**Vibrating ant: a beginner's soldering kit**

**Who needs it**
- School workshops that teach pupils of 14 and over to solder. Each pupil builds an ant-shaped bug robot that shakes itself across the desk.
- The school keeps the ants for demonstrations and mends them itself.

**What it must do**
- Crawl at least 0.3 m a minute on a smooth, dry desk. It needs no steering.
- Run for 1.5 hours on one 3 V supply, drawing no more than 0.09 W in steady running.
- Take no harm from a battery put in the wrong way round.
- Switch on and off by hand.

**Building and mending**
- At most ten solder joints for the pupil, none of them finer than a beginner can manage.
- Tools: soldering iron, side cutters and screwdriver.
- A broken leg is changed without soldering or glue.
- The school can reorder battery and fasteners in standard sizes.

**Size and mass**
- Built size within 130 x 90 x 55 mm, to suit the school's storage trays.
- 30 g at most with battery, so that a class set of 30 stays under 1 kg.

**Looks**
- Clearly an ant, in a bright colour, with no painting.

**Volume and money**
- 3,000 kits a year.
- Parts and making: £6 a kit at most. The school pays about £12.
- Tooling: £500 at most in the first year.

**Maker**
- A two-person laser-cutting workshop. It has no staff to assemble kits, only to pack them.

**Rules**
- Sold as a teaching kit for supervised use, not as a toy.

The designer's answer:

**What makes it crawl**

1. **Shake harder than the ant weighs.** At the 30 g limit the ant weighs 0.29 N. If the shaking force passes that once a turn, the feet unload and the body slips a little. This sets the motor. In use the structure has two load cases: one foot taking the weight and the shake together, and a pupil's sideways knock.

2. **A CR2032 coin cell.** Two AAA cells also give 3 V, but weigh about 23 g and leave 7 g for everything else. The coin cell weighs 3 g, and any shop sells it.

3. **A 6 x 12 mm coreless motor with its shaft along the body.** An upright shaft would push only sideways and never unload the feet. Along the body, the force points upward once a turn. The tungsten half-round has 0.52 g mm of unbalance. At 7,500 rpm that gives 0.52 g mm x (785 rad/s)² = 0.32 N. There is no gearing.

4. **A step-down converter between cell and motor.** Wired straight, the motor takes 3 V / (40 + 15 Ω) = 54 mA, or 0.16 W, which is over the limit. A series resistor that holds 30 mA leaves the motor 30 mA x 40 Ω = 1.2 V. That gives 5,600 rpm and a shake of only 0.18 N, less than the ant weighs. The converter gives 1.6 V at 40 mA and draws about 28 mA from a fresh cell: 3 V x 28 mA = 0.084 W.
   - Speed falls to 14,000 x 1.6 / 3 = 7,500 rpm.
   - Stall torque is 75 mA x 0.95 mN m/A = 0.07 mN m. Brushes and weight need about 0.02.
   - 1.6 V is 0.1 V under the motor's listed range, so each motor is tried before packing and kept only if it starts and runs on 1.5 V.

5. **A transistor guards against a reversed cell.** The holder accepts the cell either way up, and the converter would conduct backwards.

**An ant out of flat sheet**

6. **Laser-cut red acrylic, no moulds.** A £6,000 mould would break the tooling limit and add £2 to each of the first year's kits. Plywood would need paint, and polycarbonate chars under the laser. Acrylic is coloured through and leaves the laser with a glossy edge. It is brittle, so limbs can be changed, but their strength against knocks stays open.

7. **3 mm thick.** The ten acrylic pieces weigh about 10.7 g of the ant's 27 g. In 4 mm sheet the same outlines would take it to about 31 g.

8. **Stand on four feet.** Six equal rigid legs would rest on whichever feet the cutting scatter chose. Four can still rock a little, but the load stays on the front and rear pairs. The rear legs reach 9.6 mm lower, so the body stands 9° nose down and the middle feet hang 4.7 mm clear.

9. **Sweep the corner legs 30°.** Front and rear feet then stand 60 mm apart. Straight out they would stand 25.6 mm apart, and the same leg lengths would tip the body to 21°.

10. **Leg section.** The thigh is about 2 mm deep near the body, 22 mm inboard of the foot. If one foot takes weight and shake, 0.6 N x 22 mm / (3 x 2² / 6 mm³) = 7 MPa, a tenth of acrylic's strength and about half of what it bears in fatigue. The middle feet reach 40.4 mm from the centre line, of the 45 allowed.

**Holding the pieces without glue**

11. **Plate above, circuit board below, limbs between.** Glue would rule out repair, and a screw for each limb would add mass and time. Instead every limb has a flat root 3.5 mm high with a peg on top. Plate and board are both 43.5 x 28 mm and shut the roots in, so the roots are also the spacers. A loose peg still can't escape.

12. **Push fit in one direction only.** Pegs are 3.34 mm long in 3.3 mm sockets. Across the sheet the sockets are 3.1 mm, for sheet gauged at 2.9 to 3.1 mm, so sheet scatter never splits the plate.

13. **The motor sits in a closed ring.** The upright tab's hole is reamed to 5.99 mm for the 6 mm can. The hoop stress is about 0.01 / 6 x 3,200 MPa = 5 MPa, under a tenth of acrylic's strength. At 5.97 mm, pushing the motor in would take about 6 MPa x 57 mm² x 0.3 = 100 N, which is a lot for a pupil's thumb. At 5.99 mm it takes a third of that: 2 MPa x 57 mm² x 0.3 = 34 N. A laser can't hold that fit, so it cuts the hole small first.

14. **Four M3 x 12 screws, nuts finger-tight.** Plate, gap, board and nut add up to 10.5 mm, which leaves 1.5 mm of thread showing. About 0.02 N m gives 0.02 / (0.2 x 0.003) = 33 N a screw. No spacer stands at the screws, so a spanner could crack the plate.

**Keeping the leads off the solder**

15. **Hook, loop and relief hole.** Two 0.7 mm leads drop through an L-shaped hook in the plate's rear edge. Their slack lies in the gap. They then pass under an arch in the abdomen's root and down through a 3 mm hole in the board before they reach their pads. A tug meets the hook and the hole first.

**Bought parts**
- Motor with weight and leads
- CR2032 cell and through-hole holder
- Slide switch, 2 mm travel; its slider stands 2 mm past the board's edge
- ISO 7045 M3 x 12 screws and ISO 4032 M3 nuts, four of each

**Making**
- Acrylic: all ten pieces of a kit come from one panel, openings before outlines. The kerf is set on a gauged test piece for each batch, because the push fit is only 0.04 mm.
- Motor tab: the hole is drilled and reamed in a jig. Each lot of cans is gauged first.
- Board: 1.6 mm FR4 from a board house, with the converter's parts and the guard already placed.

**Assembly by the pupil**
1. Solder the switch and the holder to the board, and clip the pins.
2. Push the tab up through the plate.
3. Push the motor into the tab from behind, weight first. The weight sweeps 4.8 mm, so it passes the hole.
4. Push in six legs, head and abdomen from below.
5. Thread the leads through the relief hole, solder them, hook them into the plate and stow the slack.
6. Lay the board on the roots. Fit screws from above and nuts from below.
7. Tilt the cell in under the spring arm.

To change a leg, take off the nuts, let the board hang on its leads, and swap the leg.

**Check against the brief**
- Crawl 0.3 m a minute: to be tested. I estimate 7 to 24 mm/s, but largely sideways and in a curve. The shake passes a 30 g ant's weight by only 9%, on an estimated speed.
- 1.5 hours: to be tested. It needs 28 mA x 1.5 h = 42 mAh, or 54 at a tired cell's 36 mA, of a nominal 200, but a coin cell gives less at this current.
- 3 V and 0.09 W: to be tested. I estimate 0.084 W on a fresh cell. A tired one may give 36 mA, but only because its voltage has dropped, and up to 2.5 V that stays within 0.09 W. Starting takes about 65 mA for a moment.
- Reversed battery: met by the guard transistor, which comes before switch and converter.
- Hand switch: met.
- Solder joints: met, with seven, all through holes. The closest are 2.5 mm apart.
- Tools: to be tested. Pushing the motor into its ring takes about 34 N, which a pupil's thumb can give. But the fit is only 0.01 mm, so whether every can of a lot goes in by hand and is then gripped has to be tested. So has the push that the pegs' 0.04 mm asks. The nuts are turned by hand. A front nut's corners pass 0.4 mm from the cell holder, so no ring or socket spanner fits there.
- Leg change without solder or glue: met, with four nuts and a push-fit peg.
- Standard battery and fasteners: met.
- Size: met, at 116 x 81 x 46 mm of the 130 x 90 x 55 allowed.
- Mass: to be worked out with the cell's cover. Without it the parts add up to 27 g.
- Ant shape and colour: met, unpainted.
- £6 a kit and £500 tooling: not costed, so quotes are needed before release. Served by one sheet material, no moulds, trapped limbs and pupil assembly. The reaming jig is the only special tool for the acrylic.
- 3,000 kits a year from two people: to be worked out. That is 58 a week, and cutting, reaming and motor trials have to be timed.
- Rules: missed until the cell is shut in, though the kit is sold only for supervised teaching. The model has no cell cover, so the kit must stay out of the toy trade. A child who swallows the cell can be badly burned in a school too, so before release a cover that opens only with a screwdriver must shut it in. It needs screws of its own, since fingers can undo the board's nuts. Their place on the crowded board, the cover's price, its clearance over the desk, the fingers' way past it to the front nuts and its mass, within the 3 g left, have to be worked out.

Weak spots:
- A sideways knock of about 5 to 7 N breaks a leg, by estimate. About 5 N at the tail breaks the abdomen: 5 N x 47 mm / (2.2 x 3² / 6 mm³) = 71 MPa. The kit holds no spares, so either they must be packed or these sections deepened.
- How many motors pass at 1.5 V is unknown until first samples arrive.
- The screws clamp the corner legs, head and abdomen. The middle legs and tab rely mostly on their push fit.
- Shaking at 125 Hz can undo finger-tight nuts. They need a lock that fingers can still turn, such as a patch on the thread.
- Acrylic grows more than steel, so 30 K of warming takes up the motor's 0.01 mm fit, and creep loosens it too. A surer hold, such as a clamped ring, has to be worked out.

design.py (build123d, millimetres) builds the pieces and their assembly, and ends with product, the parts list, where each made piece names the folder of its shop programs. Its other words: bodies: what moves as one, the first standing still; joins: how the copies of a body hold; joints: a tree, each at 0 in the pose drawn; holds_by: the pair that keeps a setting, or hand, or load; flexible: thin and springy; stops: copies that meet at the end of a range; cables: drawn only; order: each copy with the way it comes from, and how far; show: about six seconds of the product at work; yearly: how many are made in a year; spec: the ratings, loads, sizes and flows of such a product; drives: what moves each axis.

FILE: design.py
"""An ant of laser-cut acrylic that a vibration motor shakes across the table.

Body frame: origin in the middle of the plate's top face, +x toward the head, +y to the ant's left.
The rear legs are the longest, so the body stands nose down on its front and rear feet, and the middle pair hangs clear.
"""
from math import atan2, copysign, cos, degrees, radians, sin, sqrt

from build123d import *


# ---------------------------------------------------------------- sheet and push fits
SHEET = 3  # red acrylic
SHEET_SPREAD = 0.1  # each sheet is gauged, and is cut only if it lies within this
GAP = 3.5  # plate to board: the height of the limbs' roots, which are the spacers
SOCKET_L, SOCKET_W = 3.3, SHEET + SHEET_SPREAD  # along the limb, and across it for the thickest sheet
PUSH_FIT = 0.04  # a peg, or the tab's neck, is so much longer than its socket; both are cut from one panel
PEG = SOCKET_L + PUSH_FIT
PEG_H = 2.9  # ends just under the plate's top
PEG_LEAD = 0.3  # lead-in chamfer
TIP_R = 0.2  # the head's jaw, the spurs and the hook are blunted
NOTCH_R = 1.5  # in the notch above each shank

# ---------------------------------------------------------------- body plate
BODY_L, BODY_W = 43.5, 28  # plate and board alike
SCREW_X, SCREW_Y = 18, 10.25
SCREW_HOLE = 3.2  # close clearance for M3
SCREWS = [(sx * SCREW_X, sy * SCREW_Y) for sx in (1, -1) for sy in (-1, 1)]
CORNER_X, CORNER_Y = 12.8, 8.2  # sockets of the front and rear legs
MIDDLE_Y = 6  # sockets of the middle legs
SWEEP = 30  # front legs forward, rear legs back
HEAD_X, ABDOMEN_X = 15.5, -14
NOTCH_W, NOTCH_DEPTH = 1, 2.8  # L-shaped hook for the leads
NOTCH_Y, NOTCH_END_Y = 5, 2.7

# Sockets: x, y and the way that the limb points
LEG_SOCKETS = [(x, side * y, side * a) for x, y, a in ((CORNER_X, CORNER_Y, 90 - SWEEP), (0, MIDDLE_Y, 90)) for side in (-1, 1)]
REAR_SOCKETS = [(-CORNER_X, side * CORNER_Y, side * (90 + SWEEP)) for side in (-1, 1)]
HEAD_SOCKET, ABDOMEN_SOCKET = (HEAD_X, 0, 0), (ABDOMEN_X, 0, 180)

# ---------------------------------------------------------------- motor tab
TAB_X, TAB_Y = 8.2, 1.2  # the slot lies a little to the ant's left
TAB_W, TAB_TOP, TAB_R = 9.2, 10, 2.6
TAB_SLOT_L = 9.4
TAB_TAPER = 1.5  # from the plate's top down to the neck, which is tight in the slot
TAB_FOOT_W = 10  # shut in between plate and board; the taper ends in a shoulder, as the cut's scatter would let it through
MOTOR_Z = 5.8  # shaft above the plate
MOTOR_HOLE = 5.99  # reamed 0.01 under the can, which the closed ring grips all round; a thumb can still push it in

# ---------------------------------------------------------------- limbs
# Profiles: first size outward from the peg's middle, second size up from the plate's top.
ROOT_TOP, ROOT_BOTTOM = -SHEET, -SHEET - GAP
ROOT_MID = (ROOT_TOP + ROOT_BOTTOM) / 2
HIP_TOP, HIP_BOTTOM = 8.2, 7.5  # where a leg leaves its root
TOE_R = 0.4
KNEE_TURN = (0.6, -0.8)  # the way the outline runs over a knee

LEG_THIGH_TOP = [(10.5, -2.2), (14.3, 1.7), (17.8, 5.5), (21.3, 9.4), (22.9, 10.4)]
LEG_KNEE = (24.2, 9.9)
LEG_SHIN_BULGE, LEG_NOTCH = (26.5, 1.8), (27, -6.4)
LEG_SHANK_OUT = [(29.6, -10.5), (31.7, -14.7), (33.5, -19.6)]
LEG_TOE = (34, -24.2)  # middle of the toe's round
LEG_HEEL, LEG_BARB = (33.1, -22.2), (32.3, -21.6)
LEG_SHANK_IN = [(31.1, -17.8), (29.4, -13.6), (27.4, -10.2), (25.4, -8.2)]
LEG_SPUR, LEG_WAIST = (24, -8.3), (24.3, -6.6)
LEG_CALF, LEG_HOLLOW = (23.5, -1.5), (23.7, 3.7)
LEG_THIGH_UNDER = [(23.4, 5.7), (22.4, 6.9), (20.9, 6), (18, 2.7), (15, -0.7), (12, -3.6), (9.8, -5.6)]

REAR_THIGH_TOP = [(10.4, -2.2), (13.5, 1), (17, 5.5), (20.3, 9.7), (22.1, 10.9)]
REAR_KNEE = (23.4, 10.5)
REAR_SHIN_BULGE, REAR_NOTCH = (25.9, 1.4), (26.7, -7)
REAR_SHANK_OUT = [(29.1, -10.5), (31.6, -15.5), (33.8, -21.5)]
REAR_ANKLE, REAR_INSTEP = (35.4, -27.9), (36.2, -29.2)
REAR_TOE = (35.2, -33.8)  # middle of the toe's round
REAR_HEEL, REAR_BARB, REAR_BARB_ROOT = (34.2, -30.3), (33.2, -27.1), (33.3, -25.9)
REAR_HOOK_UNDER, REAR_HOOK, REAR_HOOK_ROOT = (32.5, -24.6), (31.2, -23.7), (32.4, -23)
REAR_SHANK_IN = [(31.1, -19), (29, -14.1), (26.8, -10.7), (25.1, -9.1)]
REAR_SPUR, REAR_WAIST = (23.9, -9.3), (24.1, -7.5)
REAR_CALF, REAR_HOLLOW = (23.1, -2), (23.2, 3.8)
REAR_THIGH_UNDER = [(22.9, 6), (21.9, 7.3), (20.4, 6.5), (18, 3.4), (15, -0.6), (12, -3.7), (9.8, -5.5)]

NECK = 6.7  # the head starts just beyond the plate and the board
CROWN, BROW = (9.6, -0.8), (13.1, -0.7)
FOREHEAD = (17.7, -1.9)
FACE = [(20.1, -4.4), (22, -7.4), (23.1, -10.2)]
JAW_ROOT, JAW_BULGE, JAW_TIP = (23.5, -12.1), (24.6, -14.5), (24.6, -17.5)
JAW_HOLLOW, CHIN = (23.5, -15.6), (22.1, -14.5)
CHEEK = [(19.2, -15), (15.3, -14.5), (11.8, -13), (8.9, -10.6), (7.2, -8.2)]
EYE, EYE_A, EYE_B, EYE_TILT = (14.4, -7), 6.6, 4, -35
# Two feelers rise side by side and run on as one blade with two tips
FEELER_BACK = [(14.2, 0.9), (14.9, 3.6), (15.5, 6.7), (16.7, 8.9), (19.1, 9.5), (24.2, 7.7), (28.7, 5.5)]  # stalks 1.2 wide for the laser
FEELER_TIPS = [(34.6, 2.5), (35.3, 1.6), (35.3, 1), (36.3, 0.4), (36.6, -0.5), (35.6, -1.3)]
FEELER_FRONT = [(34, 0.3), (31.2, 2.4), (27.8, 4.2), (24.2, 5.3), (21.3, 5.5), (19.7, 4.7), (18.7, 2.6)]
FEELER_SLOT = [(15.8, 1.4), (16.3, 3.9), (16.9, 6.6), (17.8, 8), (19.5, 8.1), (20.6, 7.4), (19.7, 6.4), (18.4, 5.2), (17.4, 3), (16.6, 0.8)]

EGG_Z = -5.1  # the abdomen's middle line; its outlines are half heights from waist to tail
EGG = [(8.6, 0), (10.7, 7.9), (13.7, 11.8), (18.7, 14.3), (25, 15), (31, 14.5), (36, 13.4), (41, 11.4), (46, 8), (49, 4.5), (50.8, 0)]
EGG_INSIDE = [(10.2, 0), (12.1, 7.1), (14.8, 10.6), (19.1, 12.8), (25, 13.4), (30.8, 12.9), (35.5, 11.9), (40.3, 10), (45, 6.8), (47.6, 3.6), (49, 0)]
WAIST, WAIST_R = 9.4, 0.7  # where the root runs into the rim, and the fillets there
RIB_W = 2.1
WINDOW_R = 0.25  # in the windows' corners
RIBS = [(13.5, 19), (20.2, 21.5), (28.8, 35), (38.9, -30), (44.7, -26)]  # place and radius; a plus bows toward the head
ARCH_R = 1.3  # way for the leads under the abdomen's root

# ---------------------------------------------------------------- power board
# Board frame: the parts' side is up, so its y runs to the ant's right.
BOARD_T = 1.6
RELIEF, RELIEF_D = (-18, 0), 3  # strain relief hole
LEAD_PAD_X, LEAD_PAD_Y = -12.9, 2.9  # their solder stays clear of the abdomen's root
LEAD_PADS = [(LEAD_PAD_X, side * LEAD_PAD_Y) for side in (-1, 1)]  # red, black
LEAD_HOLE = 1
CELL_X = 7.5
PLUS_PIN_X = CELL_X - 15.2  # under the holder's nose
MINUS_PIN_X = PLUS_PIN_X + 20  # the holder's pin pitch
HOLDER_HOLE = 1.3
SWITCH_X, SWITCH_Y = -8, -12
SWITCH_PITCH = 2.5
SWITCH_HOLE = 0.9
SWITCH_PINS = [(SWITCH_X + k * SWITCH_PITCH, SWITCH_Y) for k in (-1, 0, 1)]
CONVERTER = (-7.5, 8)  # the step-down chip, beside the holder's nose, with its parts round it
GUARD = (-7.5, -6.5)  # the transistor that blocks a reversed cell, between the holder's nose and the switch
PIN_L = BOARD_T + 1.2  # pins as clipped

# ---------------------------------------------------------------- bought parts
SCREW_D, SCREW_L, SCREW_TIP = 3, 12, 0.35  # ISO 7045 M3 x 12, finger-tight
SCREW_HEAD_D, SCREW_HEAD_H, SCREW_RIM_H, SCREW_CROWN_D = 5.6, 2.4, 1.1, 3.2
RECESS_D, RECESS_W, RECESS_DEPTH = 3, 0.7, 1.7  # cross recess H1
NUT_AF, NUT_H, NUT_CHAMFER = 5.5, 2.4, 0.35  # ISO 4032 M3
NUT_TURN = 45  # two flats run toward the board's corner, from where finger and thumb reach them beside the holder

CAN_D, CAN_L, CAN_EDGE = 6, 12, 0.5  # coreless vibration motor 6 x 12
CAN_FRONT_X = 14.7
CAP_D, CAP_DEPTH = 5, 0.4  # brush cap, sunk in the rear rim
NOSE_D, NOSE_H = 2.2, 0.5  # front bearing
SHAFT_D, SHAFT_IN, SHAFT_PLAY = 0.8, 9, 0.06
WEIGHT_R, WEIGHT_L, WEIGHT_GAP, WEIGHT_HUB = 2.4, 3.5, 0.8, 1
STAKE_W, STAKE_L, STAKE_DEPTH = 0.7, 2, 0.35  # dent that stakes the weight to the shaft

# The motor's two leads run side by side: their middle, their direction, and the bearing toward the red one
LEAD_D, LEAD_PITCH = 0.7, 0.8
HOOK = (NOTCH_DEPTH - NOTCH_W / 2 - BODY_L / 2, NOTCH_END_Y + LEAD_PITCH)
LEAD_ROUTE = [
    ((CAN_FRONT_X - CAN_L + CAP_DEPTH, TAB_Y, MOTOR_Z), (-1, 0, 0), -90),  # out of the brush cap
    ((-0.8, -0.1, 4.6), (-1, -0.5, -0.4), -70),
    ((-6.5, -1.2, 2.8), (-1, 0.15, -0.15), -100),  # in a bow over the plate
    ((-12.2, 0.7, 2.2), (-1, 0.5, -0.1), -115),
    ((-17.1, 3.3, 1.9), (-1, 0.3, -0.05), -105),
    ((*HOOK, -0.5), (0, 0, -1), -90),  # down through the hook
    ((*HOOK, -2.5), (0, 0, -1), -90),
    ((-17.1, HOOK[1], ROOT_MID), (1, 0, 0), -90),  # forward between the roots
    ((-9, HOOK[1], ROOT_MID), (1, 0, 0), -90),
    ((-4, -1.4, ROOT_MID), (0, -1, 0), 180),
    ((-3.8, -10, -5), (0, -1, 0), 180),
    ((-6.7, -13.2, -5.3), (-1, 0, 0), 90),  # the slack lies in a loop at the right edge, over 1 clear of the legs' roots
    ((-9.3, -10.6, -5.2), (0.2, 1, 0), -10),
    ((-8.4, -6.7, -4.8), (0, 1, 0), 0),
    ((-11.6, -3.9, -4.3), (-1, 0, 0), 90),  # back to the tail, above the solder
    ((-15.4, -4.3, -4.8), (-1, 0, -0.2), 90),
    ((RELIEF[0], -2, -5.6), (0, 1, -0.2), 0),  # under the abdomen's arch
    ((RELIEF[0], 0.3, ROOT_BOTTOM - BOARD_T), (0, 0, -1), 30),  # through the strain relief hole
]

CELL_D, CELL_H = 20, 3.2  # IEC 60086 CR2032
CELL_CAN_H, CELL_POLE_D, CELL_EDGE = 2.9, 17.6, 0.4

HOLDER_D, HOLDER_H = 22.2, 6.3
HOLDER_BORE = CELL_D + 0.3  # takes the CR2032
HOLDER_SEAT, HOLDER_WELL_D, HOLDER_FLOOR = 3.4, 16, 2.2
HOLDER_NOSE_W, HOLDER_NOSE_L, HOLDER_NOSE_R = 5.8, 17, 1  # length from the cell's middle
NAIL_W, NAIL_DEPTH, NAIL_ANGLE = 3.5, 1.6, 112  # notches to lift the cell by
HOLDER_RIB_W, HOLDER_RIB_L = 1.2, 0.6  # up the end of the nose
HOLDER_NICK = 0.8  # inside the rim, on each side of the cell
STRIP_T, STRIP_W, STRIP_PIN_W = 0.3, 3.2, 1  # contact strips
STRIP_PRESS = 0.2  # each contact is drawn so far into the cell; as sold they are bent further and press with 1 N or more
ARM_H, ARM_BEND_X, ARM_TIP_X, ARM_LIP = 8.2, -7.5, 1.5, (3.5, 0.9)  # from the cell's middle
LEAF_TIP_X = -2

SWITCH_L, SWITCH_W, SWITCH_H = 8.6, 3.6, 3.5  # along the travel, along the slider, above the board
SWITCH_SKIN, SWITCH_CLAW = 0.25, 1.6
SWITCH_POST = (1.1, 0.6)  # the base's four corners stand in notches of the cover
SWITCH_FOOT, SWITCH_BITE_R = 1.4, 0.6  # each claw ends in a wide foot with a round bite out of it
SWITCH_TRAVEL = 2
SLIDER_W, SLIDER_OUT, SLIDER_IN, SLIDER_PLAY, SLIDER_GROOVE = 1.6, 2.2, 1, 0.1, 0.25
SWITCH_PIN_W, SWITCH_PIN_T = 0.6, 0.3

UNDERSIDE = Plane.XY.offset(-SHEET / 2)  # of a piece that stands on edge, as it lies in the sheet
MIN_Z = (Align.CENTER, Align.CENTER, Align.MIN)
MAX_Z = (Align.CENTER, Align.CENTER, Align.MAX)

# ---------------------------------------------------------------- stance
FRONT_FOOT_X = CORNER_X + LEG_TOE[0] * sin(radians(SWEEP))
REAR_FOOT_X = -CORNER_X - REAR_TOE[0] * sin(radians(SWEEP))
PITCH = atan2(LEG_TOE[1] - REAR_TOE[1], FRONT_FOOT_X - REAR_FOOT_X)  # nose down, radians
TOE_LEAN = cos(radians(SWEEP)) * sin(PITCH)
STAND_H = FRONT_FOOT_X * sin(PITCH) - LEG_TOE[1] * cos(PITCH) + SHEET / 2 * TOE_LEAN + TOE_R * sqrt(1 - TOE_LEAN**2)

BODY = Location((0, 0, STAND_H), (0, degrees(PITCH), 0))
BOARD = BODY * Location((0, 0, ROOT_BOTTOM), (180, 0, 0))
HOLDER = BOARD * Location((CELL_X, 0, BOARD_T))
CELL = HOLDER * Location((0, 0, HOLDER_SEAT + CELL_H), (180, 0, 0))
SWITCH = BOARD * Location((SWITCH_X, SWITCH_Y, BOARD_T))
MOTOR = BODY * Location((CAN_FRONT_X, TAB_Y, MOTOR_Z), (0, 90, 0))


def socket(x, y, heading):
    """The place of a flat piece that stands on edge in the plate."""
    return BODY * Location((x, y, 0), (0, 0, heading)) * Rotation(90, 0, 0)


def corners(sketch, *points):
    """The sketch's corners at these points."""
    return [sketch.vertices().sort_by_distance(point)[0] for point in points]


def root_points(lower_end, upper_end):
    """A limb's root, from its lower end round the peg to its upper end."""
    # it lies flat between plate and board, and is the peg's shoulder
    half, tip = PEG / 2, ROOT_TOP + PEG_H
    crown = [(-half, tip - PEG_LEAD), (PEG_LEAD - half, tip), (half - PEG_LEAD, tip), (half, tip - PEG_LEAD)]
    return [(lower_end, ROOT_BOTTOM), (-half, ROOT_BOTTOM), *crown, (half, ROOT_TOP), (upper_end, ROOT_TOP)]


def toe_points(middle):
    """Outer side, sole and inner side of a toe's round."""
    x, z = middle
    return (x + TOE_R, z), (x, z - TOE_R), (x - TOE_R, z)


# ================================================================ made pieces
def make_body_plate():
    with BuildPart() as plate:
        with BuildSketch():
            Rectangle(BODY_L, BODY_W)
            with Locations(*SCREWS):
                Circle(SCREW_HOLE / 2, mode=Mode.SUBTRACT)
            for x, y, heading in (*LEG_SOCKETS, *REAR_SOCKETS, HEAD_SOCKET, ABDOMEN_SOCKET):
                with Locations((x, y)):
                    Rectangle(SOCKET_L, SOCKET_W, rotation=heading, mode=Mode.SUBTRACT)
            with Locations((TAB_X, TAB_Y)):
                Rectangle(SOCKET_W, TAB_SLOT_L, mode=Mode.SUBTRACT)
            with Locations((NOTCH_DEPTH - BODY_L / 2, NOTCH_Y + NOTCH_W / 2)):  # hook for the leads: in, then toward the middle
                Rectangle(NOTCH_DEPTH, NOTCH_W, align=Align.MAX, mode=Mode.SUBTRACT)
                Rectangle(NOTCH_W, NOTCH_Y + NOTCH_W / 2 - NOTCH_END_Y, align=Align.MAX, mode=Mode.SUBTRACT)
        extrude(amount=-SHEET)
    return plate.part


def make_motor_tab():
    half, neck, foot = TAB_W / 2, (TAB_SLOT_L + PUSH_FIT) / 2, TAB_FOOT_W / 2
    side = [(foot, ROOT_BOTTOM), (foot, ROOT_TOP), (neck, ROOT_TOP), (neck, -TAB_TAPER), (half, 0), (half, TAB_TOP)]
    with BuildPart() as tab:
        with BuildSketch(UNDERSIDE) as face:
            Polygon(*side, *[(-x, z) for x, z in reversed(side)], align=None)
            fillet(face.vertices().group_by(Axis.Y)[-1], TAB_R)
        extrude(amount=SHEET, dir=(0, 0, 1))
        with Locations((0, MOTOR_Z, SHEET / 2)):
            Hole(MOTOR_HOLE / 2)
    return tab.part


def make_leg():
    root = root_points(HIP_BOTTOM, HIP_TOP)
    toe_out, sole, toe_in = toe_points(LEG_TOE)
    with BuildPart() as leg:
        with BuildSketch(UNDERSIDE) as face:
            with BuildLine():
                Polyline(*root)
                Spline(root[-1], *LEG_THIGH_TOP, LEG_KNEE, tangents=((1, 0), KNEE_TURN), tangent_scalars=(1, 1))
                ThreePointArc(LEG_KNEE, LEG_SHIN_BULGE, LEG_NOTCH)
                Spline(LEG_NOTCH, *LEG_SHANK_OUT, toe_out)
                ThreePointArc(toe_out, sole, toe_in)
                Polyline(toe_in, LEG_HEEL, LEG_BARB)
                Spline(LEG_BARB, *LEG_SHANK_IN, LEG_SPUR)
                Line(LEG_SPUR, LEG_WAIST)
                ThreePointArc(LEG_WAIST, LEG_CALF, LEG_HOLLOW)
                Spline(LEG_HOLLOW, *LEG_THIGH_UNDER, root[0], tangents=((0, 1), (-1, 0)), tangent_scalars=(1, 1))
            make_face()
            fillet(corners(face, LEG_NOTCH), NOTCH_R)
            fillet(corners(face, LEG_SPUR), TIP_R)
        extrude(amount=SHEET, dir=(0, 0, 1))
    return leg.part


def make_rear_leg():
    root = root_points(HIP_BOTTOM, HIP_TOP)
    toe_out, sole, toe_in = toe_points(REAR_TOE)
    with BuildPart() as leg:
        with BuildSketch(UNDERSIDE) as face:
            with BuildLine():
                Polyline(*root)
                Spline(root[-1], *REAR_THIGH_TOP, REAR_KNEE, tangents=((1, 0), KNEE_TURN), tangent_scalars=(1, 1))
                ThreePointArc(REAR_KNEE, REAR_SHIN_BULGE, REAR_NOTCH)
                Spline(REAR_NOTCH, *REAR_SHANK_OUT, REAR_ANKLE)
                Polyline(REAR_ANKLE, REAR_INSTEP, toe_out)
                ThreePointArc(toe_out, sole, toe_in)
                ThreePointArc(toe_in, REAR_HEEL, REAR_BARB)
                Line(REAR_BARB, REAR_BARB_ROOT)
                ThreePointArc(REAR_BARB_ROOT, REAR_HOOK_UNDER, REAR_HOOK)
                Line(REAR_HOOK, REAR_HOOK_ROOT)
                Spline(REAR_HOOK_ROOT, *REAR_SHANK_IN, REAR_SPUR)
                Line(REAR_SPUR, REAR_WAIST)
                ThreePointArc(REAR_WAIST, REAR_CALF, REAR_HOLLOW)
                Spline(REAR_HOLLOW, *REAR_THIGH_UNDER, root[0], tangents=((0, 1), (-1, 0)), tangent_scalars=(1, 1))
            make_face()
            fillet(corners(face, REAR_NOTCH), NOTCH_R)
            fillet(corners(face, REAR_SPUR, REAR_HOOK), TIP_R)
        extrude(amount=SHEET, dir=(0, 0, 1))
    return leg.part


def make_head():
    nape, throat = (NECK, ROOT_TOP), (NECK, ROOT_BOTTOM)
    with BuildPart() as head:
        with BuildSketch(UNDERSIDE) as face:
            with BuildLine():
                Polyline(*root_points(NECK, NECK))
                ThreePointArc(nape, CROWN, BROW)
                Spline(BROW, *FEELER_BACK, FEELER_TIPS[0])
                Polyline(*FEELER_TIPS)
                Spline(FEELER_TIPS[-1], *FEELER_FRONT, FOREHEAD)
                Spline(FOREHEAD, *FACE, JAW_ROOT)
                ThreePointArc(JAW_ROOT, JAW_BULGE, JAW_TIP)
                ThreePointArc(JAW_TIP, JAW_HOLLOW, CHIN)
                Spline(CHIN, *CHEEK, throat)
            make_face()
            fillet(corners(face, JAW_TIP), TIP_R)
            with Locations(EYE):
                Ellipse(EYE_A, EYE_B, rotation=EYE_TILT, mode=Mode.SUBTRACT)
            with BuildLine():
                Spline(*FEELER_SLOT, periodic=True)
            make_face(mode=Mode.SUBTRACT)
        extrude(amount=SHEET, dir=(0, 0, 1))
    return head.part


def egg_points(half_heights):
    """Over the top from waist to tail, and back underneath."""
    return [(x, EGG_Z + h) for x, h in half_heights] + [(x, EGG_Z - h) for x, h in half_heights[-2:0:-1]]


def make_abdomen():
    with BuildSketch() as windows:
        with BuildLine():
            Spline(*egg_points(EGG_INSIDE), periodic=True)
        make_face()
        for x, radius in RIBS:
            with BuildSketch(mode=Mode.SUBTRACT):  # a rib: half of a ring
                with Locations((x + radius, EGG_Z)):
                    Circle(abs(radius) + RIB_W / 2)
                    Circle(abs(radius) - RIB_W / 2, mode=Mode.SUBTRACT)
                    Rectangle(2 * abs(radius), 3 * abs(radius), align=(Align.MIN if radius > 0 else Align.MAX, Align.CENTER), mode=Mode.SUBTRACT)
        fillet(windows.vertices().filter_by(lambda v: abs(v.Y - EGG_Z) > RIB_W), WINDOW_R)
    with BuildPart() as abdomen:
        with BuildSketch(UNDERSIDE) as face:
            with BuildLine():
                Spline(*egg_points(EGG), periodic=True)
            make_face()
            Polygon(*root_points(WAIST, WAIST)[::-1], align=None)
            fillet(face.vertices().filter_by(lambda v: PEG < v.X < WAIST and v.Y != EGG_Z), WAIST_R)
            add(windows.sketch, mode=Mode.SUBTRACT)
            with Locations((ABDOMEN_X - RELIEF[0], ROOT_BOTTOM)):
                Circle(ARCH_R, mode=Mode.SUBTRACT)
        extrude(amount=SHEET, dir=(0, 0, 1))
    return abdomen.part


def make_power_board():
    with BuildPart() as board:
        Box(BODY_L, BODY_W, BOARD_T, align=MIN_Z)
        for places, d in ((SCREWS, SCREW_HOLE), ([RELIEF], RELIEF_D), (LEAD_PADS, LEAD_HOLE), ([(PLUS_PIN_X, 0), (MINUS_PIN_X, 0)], HOLDER_HOLE), (SWITCH_PINS, SWITCH_HOLE)):
            with Locations(*places):
                Hole(d / 2)
    return board.part


# ================================================================ bought pieces
def make_screw():
    with BuildPart() as screw:
        with BuildSketch(Plane.XZ):
            with BuildLine():
                crown, rim = (SCREW_CROWN_D / 2, SCREW_HEAD_H), (SCREW_HEAD_D / 2, SCREW_RIM_H)
                Polyline(crown, (0, SCREW_HEAD_H), (0, -SCREW_L), (SCREW_D / 2 - SCREW_TIP, -SCREW_L), (SCREW_D / 2, SCREW_TIP - SCREW_L), (SCREW_D / 2, 0), (SCREW_HEAD_D / 2, 0), rim)
                RadiusArc(crown, rim, SCREW_CROWN_D / 2)
            make_face()
        revolve(axis=Axis.Z)
        for plane in (Plane.XZ, Plane.YZ):  # cross recess
            with BuildSketch(plane):
                with Locations((0, SCREW_HEAD_H)):
                    Polygon((-RECESS_D / 2, 0), (-RECESS_W / 2, -RECESS_DEPTH), (RECESS_W / 2, -RECESS_DEPTH), (RECESS_D / 2, 0), align=None)
            extrude(amount=RECESS_W / 2, both=True, mode=Mode.SUBTRACT)
    return screw.part


def make_nut():
    with BuildPart() as nut:
        Cylinder(NUT_AF / sqrt(3), NUT_H, align=MIN_Z)
        chamfer(nut.edges().filter_by(GeomType.CIRCLE), NUT_CHAMFER)
        with BuildSketch():
            RegularPolygon(NUT_AF / 2, 6, major_radius=False)
        extrude(amount=NUT_H, mode=Mode.INTERSECT)
        Hole(SCREW_D / 2)
    return nut.part


def make_motor_can():
    with BuildPart() as can:
        Cylinder(CAN_D / 2, CAN_L, align=MAX_Z)
        fillet(can.edges().group_by(Axis.Z)[-1], CAN_EDGE)
        fillet(can.edges().group_by(Axis.Z)[0], CAP_DEPTH)  # rim rolled over the brush cap
        Cylinder(NOSE_D / 2, NOSE_H, align=MIN_Z)
        with Locations((0, 0, -CAN_L)):
            Cylinder(CAP_D / 2, CAP_DEPTH, align=MIN_Z, mode=Mode.SUBTRACT)
        with Locations((0, 0, NOSE_H)):
            Cylinder((SHAFT_D + SHAFT_PLAY) / 2, NOSE_H + SHAFT_IN + SHAFT_PLAY, align=MAX_Z, mode=Mode.SUBTRACT)
    return can.part


def make_motor_shaft():
    with BuildPart() as shaft:
        with Locations((0, 0, -SHAFT_IN)):
            Cylinder(SHAFT_D / 2, SHAFT_IN + WEIGHT_GAP + WEIGHT_L, align=MIN_Z)
    return shaft.part


def make_motor_weight():
    with BuildPart() as weight:  # half round, heavy side toward +x
        with BuildSketch(Plane.XY.offset(WEIGHT_GAP)):
            Circle(WEIGHT_R)
            split(bisect_by=Plane.YZ)
            Circle(WEIGHT_HUB)
            Circle(SHAFT_D / 2, mode=Mode.SUBTRACT)
        extrude(amount=WEIGHT_L)
        with Locations((-WEIGHT_HUB, 0, WEIGHT_GAP + WEIGHT_L / 2)):
            Box(2 * STAKE_DEPTH, STAKE_W, STAKE_L, mode=Mode.SUBTRACT)
    return weight.part


def make_coin_cell():
    with BuildPart() as cell:
        Cylinder(CELL_D / 2, CELL_CAN_H, align=MIN_Z)  # the can is the plus pole
        fillet(cell.edges().filter_by(GeomType.CIRCLE), CELL_EDGE)
        Cylinder(CELL_POLE_D / 2, CELL_H, align=MIN_Z)  # the minus pole stands proud of it
    return cell.part


def make_cell_holder():
    with BuildPart() as holder:
        with BuildSketch() as plan:
            Circle(HOLDER_D / 2)
            Rectangle(HOLDER_NOSE_L, HOLDER_NOSE_W, align=(Align.MAX, Align.CENTER))
            fillet(plan.vertices().filter_by(lambda v: v.X < 0), HOLDER_NOSE_R)
            with Locations((-HOLDER_NOSE_L, 0)):
                Rectangle(2 * HOLDER_RIB_L, HOLDER_RIB_W)
        extrude(amount=HOLDER_H)
        with Locations((0, 0, HOLDER_SEAT)):
            Cylinder(HOLDER_BORE / 2, HOLDER_H, align=MIN_Z, mode=Mode.SUBTRACT)
        with Locations((0, 0, HOLDER_FLOOR)):
            Cylinder(HOLDER_WELL_D / 2, HOLDER_H, align=MIN_Z, mode=Mode.SUBTRACT)
        for side in (-1, 1):
            with Locations(Location((0, 0, HOLDER_H), (0, 0, side * NAIL_ANGLE))):
                Box(HOLDER_D, NAIL_W, NAIL_DEPTH, align=(Align.MIN, Align.CENTER, Align.MAX), mode=Mode.SUBTRACT)
        with Locations((0, 0, HOLDER_H)):
            Box(HOLDER_NICK, HOLDER_BORE + HOLDER_NICK, HOLDER_NICK, align=MAX_Z, mode=Mode.SUBTRACT)
        with Locations((PLUS_PIN_X - CELL_X, 0, 0)):  # slot that holds the arm
            Box(STRIP_T, STRIP_W, HOLDER_H, align=MIN_Z, mode=Mode.SUBTRACT)
        with Locations((MINUS_PIN_X - CELL_X, 0, 0)):  # slot that holds the leaf
            Box(STRIP_T, STRIP_W, HOLDER_H, align=MIN_Z, mode=Mode.SUBTRACT)
    return holder.part


def contact_strip(pin_x, path):
    """A strip that rises from its solder pin at pin_x and runs on with its middle along path."""
    with BuildPart() as strip:
        with BuildSketch(Plane.XZ):
            with BuildLine():
                FilletPolyline((pin_x, 0), *path, radius=STRIP_T * 1.5)
                offset(amount=STRIP_T / 2, kind=Kind.ARC)
            make_face()
            Rectangle(2 * HOLDER_NOSE_L, PIN_L, align=(Align.CENTER, Align.MAX), mode=Mode.SUBTRACT)
        extrude(amount=STRIP_W / 2, both=True)
        with Locations((pin_x, 0, 0)):
            Box(STRIP_T, STRIP_PIN_W, PIN_L, align=MAX_Z)
    return strip.part


def make_holder_arm():
    x, tip = PLUS_PIN_X - CELL_X, HOLDER_SEAT + CELL_H + STRIP_T / 2 - STRIP_PRESS
    return contact_strip(x, [(x, ARM_H), (ARM_BEND_X, ARM_H), (ARM_TIP_X, tip), (ARM_TIP_X + ARM_LIP[0], tip + ARM_LIP[1])])


def make_holder_leaf():
    x, heel = MINUS_PIN_X - CELL_X, HOLDER_FLOOR + 2 * STRIP_T
    return contact_strip(x, [(x, heel), (LEAF_TIP_X, HOLDER_SEAT - STRIP_T / 2 + STRIP_PRESS)])


def switch_posts():
    """The places of the four corner posts, on the slider's side."""
    return [(side * (SWITCH_L - SWITCH_POST[0]) / 2, SWITCH_SKIN - SWITCH_W / 2, z) for side in (-1, 1) for z in (SWITCH_POST[1] / 2, SWITCH_H - SWITCH_POST[1] / 2)]


def make_switch_base():
    with BuildPart() as base:
        Box(SWITCH_L - 2 * SWITCH_SKIN, SWITCH_W - 2 * SWITCH_SKIN, SWITCH_H, align=MIN_Z)
        with Locations(*switch_posts()):
            Box(SWITCH_POST[0], 2 * SWITCH_SKIN, SWITCH_POST[1])
        with Locations((0, -SWITCH_W / 2, SWITCH_H / 2)):  # the slider's way
            Box(SLIDER_W + SWITCH_TRAVEL, 2 * (SLIDER_IN + SLIDER_PLAY), SLIDER_W + SLIDER_PLAY, mode=Mode.SUBTRACT)
        with GridLocations(SWITCH_PITCH, 0, len(SWITCH_PINS), 1):  # the pins run right through, and their ends show
            Box(SWITCH_PIN_W, SWITCH_PIN_T, SWITCH_H, align=MIN_Z, mode=Mode.SUBTRACT)
    return base.part


def make_switch_frame():
    with BuildPart() as frame:  # steel cover with a window, clawed round both ends of the base
        with Locations((0, 0, SWITCH_H / 2)):
            Box(SWITCH_L, SWITCH_W, SWITCH_CLAW)
            with Locations((0, (SWITCH_W - SWITCH_FOOT) / 2, 0)):
                Box(SWITCH_L, SWITCH_FOOT, SWITCH_H)
            with Locations((0, (SWITCH_SKIN - SWITCH_W) / 2, 0)):
                Box(SWITCH_L, SWITCH_SKIN, SWITCH_H)
                Box(SLIDER_W + SWITCH_TRAVEL, SWITCH_SKIN, SLIDER_W + SLIDER_PLAY, mode=Mode.SUBTRACT)
            Box(SWITCH_L - 2 * SWITCH_SKIN, SWITCH_W - 2 * SWITCH_SKIN, SWITCH_H, mode=Mode.SUBTRACT)
            with Locations((0, SWITCH_W / 2, 0)):
                Box(SWITCH_L - SWITCH_CLAW, 2 * SWITCH_SKIN, SWITCH_H, mode=Mode.SUBTRACT)
                Cylinder(SWITCH_BITE_R, SWITCH_L, rotation=(0, 90, 0), mode=Mode.SUBTRACT)
        with Locations(*switch_posts()):
            Box(SWITCH_POST[0], 2 * SWITCH_SKIN, SWITCH_POST[1], mode=Mode.SUBTRACT)
    return frame.part


def make_switch_pin():
    with BuildPart() as pin:
        with Locations((0, 0, -PIN_L)):
            Box(SWITCH_PIN_W, SWITCH_PIN_T, PIN_L + SWITCH_H, align=MIN_Z)
    return pin.part


def make_switch_slider():
    with BuildPart() as slider:
        with Locations((SWITCH_TRAVEL / 2, -SWITCH_W / 2 - SLIDER_OUT, SWITCH_H / 2)):
            Box(SLIDER_W, SLIDER_OUT + SLIDER_IN, SLIDER_W, align=(Align.CENTER, Align.MIN, Align.CENTER))
            with GridLocations(2 * SLIDER_GROOVE, 0, 3, 1):  # ribbed for the finger
                Box(SLIDER_GROOVE, SLIDER_GROOVE, SLIDER_W, mode=Mode.SUBTRACT)
    return slider.part


if __name__ == "__main__":
    leg, rear_leg, screw, nut, switch_pin = make_leg(), make_rear_leg(), make_screw(), make_nut(), make_switch_pin()
    assembly = Compound(children=[
        BODY * make_body_plate(),  # Body plate-1
        socket(TAB_X, TAB_Y, 90) * make_motor_tab(),  # Motor tab-1
        *[socket(*place) * leg for place in LEG_SOCKETS],  # Leg
        *[socket(*place) * rear_leg for place in REAR_SOCKETS],  # Rear leg
        socket(*HEAD_SOCKET) * make_head(),  # Head-1
        socket(*ABDOMEN_SOCKET) * make_abdomen(),  # Abdomen-1
        MOTOR * make_motor_can(),  # Motor can-1
        MOTOR * make_motor_shaft(),  # Motor shaft-1
        MOTOR * make_motor_weight(),  # Motor weight-1
        BOARD * make_power_board(),  # Power board-1
        HOLDER * make_cell_holder(),  # Cell holder-1
        HOLDER * make_holder_arm(),  # Holder arm-1
        HOLDER * make_holder_leaf(),  # Holder leaf-1
        CELL * make_coin_cell(),  # Coin cell-1
        SWITCH * make_switch_base(),  # Switch base-1
        SWITCH * make_switch_frame(),  # Switch frame-1
        SWITCH * make_switch_slider(),  # Switch slider-1
        *[BOARD * Location((x, y, BOARD_T)) * switch_pin for x, y in SWITCH_PINS],  # Switch pin
        *[BODY * Location((x, y, 0)) * screw for x, y in SCREWS],  # Screw
        *[BOARD * Location((x, -y, BOARD_T), (0, 0, copysign(NUT_TURN, -x * y))) * nut for x, y in SCREWS],  # Nut
    ])


def point(x, y, z, frame=BODY):
    """A point of the body's frame, as it lies over the table."""
    return [round(v, 3) for v in (frame * Location((x, y, z))).position]


def way(x, y, z):
    """A direction of the body's frame, as it lies over the table."""
    return [round(v, 5) for v in Vector(x, y, z).normalized().rotate(Axis.Y, degrees(PITCH))]


def lead(side, pad, finish):
    """A motor lead (side 1 is red, -1 black): along the route, then in a bow under the board and up into its pad."""
    run = [(Vector(at) + Vector(side * LEAD_PITCH / 2, 0).rotate(Axis.Z, bearing), heading) for at, heading, bearing in LEAD_ROUTE]
    hole, end = run[-1][0], (BODY.inverse() * BOARD * Location((*pad, BOARD_T))).position
    run += [((hole + end) / 2 - Vector(0, 0, (end - hole).length / 2), end - hole), (end, (0, 0, 1)), (end + Vector(0, 0, BOARD_T), (0, 0, 1))]
    return {"d": LEAD_D, "finish": finish, "through": [["frame", point(*at), way(*heading)] for at, heading in run]}


RED_ACRYLIC = {"material": "acrylic", "finish": "#f02408 plastic"}
# Each motor is tried before it is packed, and is taken only if it starts and runs on 1.5 V
MOTOR_UNIT = "coreless vibration motor 6 x 12 with eccentric weight, 3 V, 75 mA, 14000 rpm"
HOLDER_UNIT = "coin cell holder CR2032 with spring arm, through-hole, pins 20 apart"
SWITCH_UNIT = "slide switch SPDT, 8.6 x 3.6, 2 mm travel, right angle, 0.3 A"
LIMBS = ["Leg-1", "Leg-2", "Leg-3", "Leg-4", "Rear leg-1", "Rear leg-2", "Head-1", "Abdomen-1"]
UP, DOWN, AHEAD, BACK = way(0, 0, 1), way(0, 0, -1), way(1, 0, 0), way(-1, 0, 0)

product = {
    "name": "Vibrating ant robot",
    "yearly": 3000,
    "pieces": {
        "Body plate": {"folder": "body_plate", **RED_ACRYLIC},
        "Motor tab": {"folder": "motor_tab", **RED_ACRYLIC},
        "Leg": {"folder": "leg", **RED_ACRYLIC},
        "Rear leg": {"folder": "rear_leg", **RED_ACRYLIC},
        "Head": {"folder": "head", **RED_ACRYLIC},
        "Abdomen": {"folder": "abdomen", **RED_ACRYLIC},
        "Power board": {"folder": "power_board", "material": "FR4", "finish": "dark green solder mask"},
        "Motor can": {"bought": MOTOR_UNIT, "material": "steel, nickel plated", "finish": "nickel", "grams": 1.2},
        "Motor shaft": {"bought": MOTOR_UNIT, "material": "stainless steel", "finish": "steel", "grams": 0.05},
        "Motor weight": {"bought": MOTOR_UNIT, "material": "tungsten alloy", "finish": "#c9bd94 metal", "grams": 0.6},
        "Cell holder": {"bought": HOLDER_UNIT, "material": "PBT", "finish": "black plastic", "grams": 1.7},
        "Holder arm": {"bought": HOLDER_UNIT, "material": "spring steel", "finish": "nickel", "grams": 0.22, "flexible": True},
        "Holder leaf": {"bought": HOLDER_UNIT, "material": "spring steel", "finish": "nickel", "grams": 0.08, "flexible": True},
        "Coin cell": {"bought": "lithium coin cell CR2032, 3 V, 0.2 Ah", "material": "nickel steel can with filling", "finish": "steel", "grams": 3},
        "Switch base": {"bought": SWITCH_UNIT, "material": "PA6", "finish": "black plastic", "grams": 0.15},
        "Switch frame": {"bought": SWITCH_UNIT, "material": "zinc steel", "finish": "zinc steel", "grams": 0.08},
        "Switch slider": {"bought": SWITCH_UNIT, "material": "pom", "finish": "black plastic", "grams": 0.02},
        "Switch pin": {"bought": SWITCH_UNIT, "material": "brass", "finish": "silver", "grams": 0.005},
        "Screw": {"bought": "ISO7045 M3x12", "finish": "zinc steel"},
        "Nut": {"bought": "ISO4032 M3", "finish": "zinc steel"},
    },
    "bodies": {"frame": ["Body plate-1"], "rotor": ["Motor shaft-1", "Motor weight-1"], "slider": ["Switch slider-1"]},
    "joins": [
        # Limbs and tab are pushed home to their shoulders, and the screws then shut their roots in between plate and board.
        *[[limb, "Body plate-1", "press"] for limb in LIMBS],
        ["Motor tab-1", "Body plate-1", "press"],
        ["Motor can-1", "Motor tab-1", "press"],
        ["Holder arm-1", "Power board-1", "solder"],
        ["Holder leaf-1", "Power board-1", "solder"],
        *[[f"Switch pin-{k}", "Power board-1", "solder"] for k in (1, 2, 3)],
    ],
    "joints": [
        {"name": "spin", "type": "hinge", "on": "frame", "moves": "rotor", "at": point(0, 0, 0, MOTOR), "axis": AHEAD},
        # The slider's two detents lie inside the bought switch and aren't drawn
        {"name": "switch", "type": "slide", "on": "frame", "moves": "slider", "at": point(0, -SWITCH_W / 2, SWITCH_H / 2, SWITCH), "axis": BACK, "range": [0, SWITCH_TRAVEL], "holds_by": ["Switch slider-1", "Switch base-1"]},
    ],
    "stops": [{"joint": "switch", "at": at, "between": ["Switch slider-1", "Switch frame-1"]} for at in (0, SWITCH_TRAVEL)],
    # 0.95 mN m per ampere: 75 mA running, 140 mA stalled; 14000 rpm; the weight sits straight on the shaft.
    # These are the motor's ratings on a steady 3 V; on the board's 1.6 V it gives 0.04 mN m at about 7500 rpm
    "drives": [{"joint": "spin", "by": ["Motor can-1", "Motor shaft-1"], "rated": 0.00007, "peak": 0.00013, "speed": 84000, "brake": False}],
    # Cell rail: 3 V from the CR2032, which bears 30 mA and gives 28 while it is fresh. Cell plus > holder arm > reverse guard (4.3 A) > slide switch (0.3 A, the only stop) > step-down converter (0.6 A).
    # Motor rail: 1.6 V from the converter, 40 mA running and 75 mA stalled. Converter > red lead > motor > black lead > ground > holder leaf > cell minus.
    # Wired straight to the cell the motor would take 54 mA from it, so the board comes with the converter on it
    # 1.6 V is 0.1 under the motor's listed range; it starts with 0.07 mN m, against 0.02 for its brushes and the lifting of its weight.
    # The weight then shakes with 0.3 N, more than the ant weighs; the feet slip from 0.1 N, and it creeps about 10 mm a second.
    # There is no brake, encoder or sensor, and no fuse: the cell's own 15 ohms hold a short to 0.2 A.
    "cables": [lead(1, LEAD_PADS[0], "#e0303a plastic"), lead(-1, LEAD_PADS[1], "black plastic")],
    "order": [
        {"put": ["Body plate-1"]},
        {"put": ["Motor tab-1"], "from": DOWN, "travel": 20},
        {"put": ["Motor can-1", "Motor shaft-1", "Motor weight-1"], "from": BACK, "travel": 30},  # its rounded front edge leads it into the ring, as far as its middle
        {"put": LIMBS, "from": DOWN, "travel": 25},
        {"group": "power", "steps": [
            {"put": ["Power board-1"]},
            {"put": ["Switch base-1", "Switch frame-1", "Switch slider-1", "Switch pin-1", "Switch pin-2", "Switch pin-3"], "from": DOWN, "travel": 10},
            {"put": ["Cell holder-1", "Holder arm-1", "Holder leaf-1"], "from": DOWN, "travel": 10},
        ]},
        # Before the board goes on, the leads are threaded through its relief hole, soldered, hooked into the plate and stowed; no step says so
        {"put": ["@power"], "from": DOWN, "travel": 40},
        {"put": [f"Screw-{k}" for k in (1, 2, 3, 4)], "from": UP, "travel": 20},
        # The nuts are turned with the fingers only, until the legs sit firm: about 0.02 N m, 33 N a screw; a spanner would crack the plate.
        {"put": [f"Nut-{k}" for k in (1, 2, 3, 4)], "from": DOWN, "travel": 15},
        {"put": ["Coin cell-1"], "path": [[CELL_H * v for v in DOWN], [0, -CELL_D * 0.75, 0], [25 * v for v in DOWN]]},
    ],
    "show": [
        {"move": {"switch": SWITCH_TRAVEL}, "seconds": 0.7},
        {"move": {"spin": 3600}, "seconds": 4.6, "steady": True},
        {"move": {"switch": 0}, "seconds": 0.7},
    ],
    "spec": {"grams": 27, "volts": 3, "watts": 0.09, "run_hours": 1.5},
}
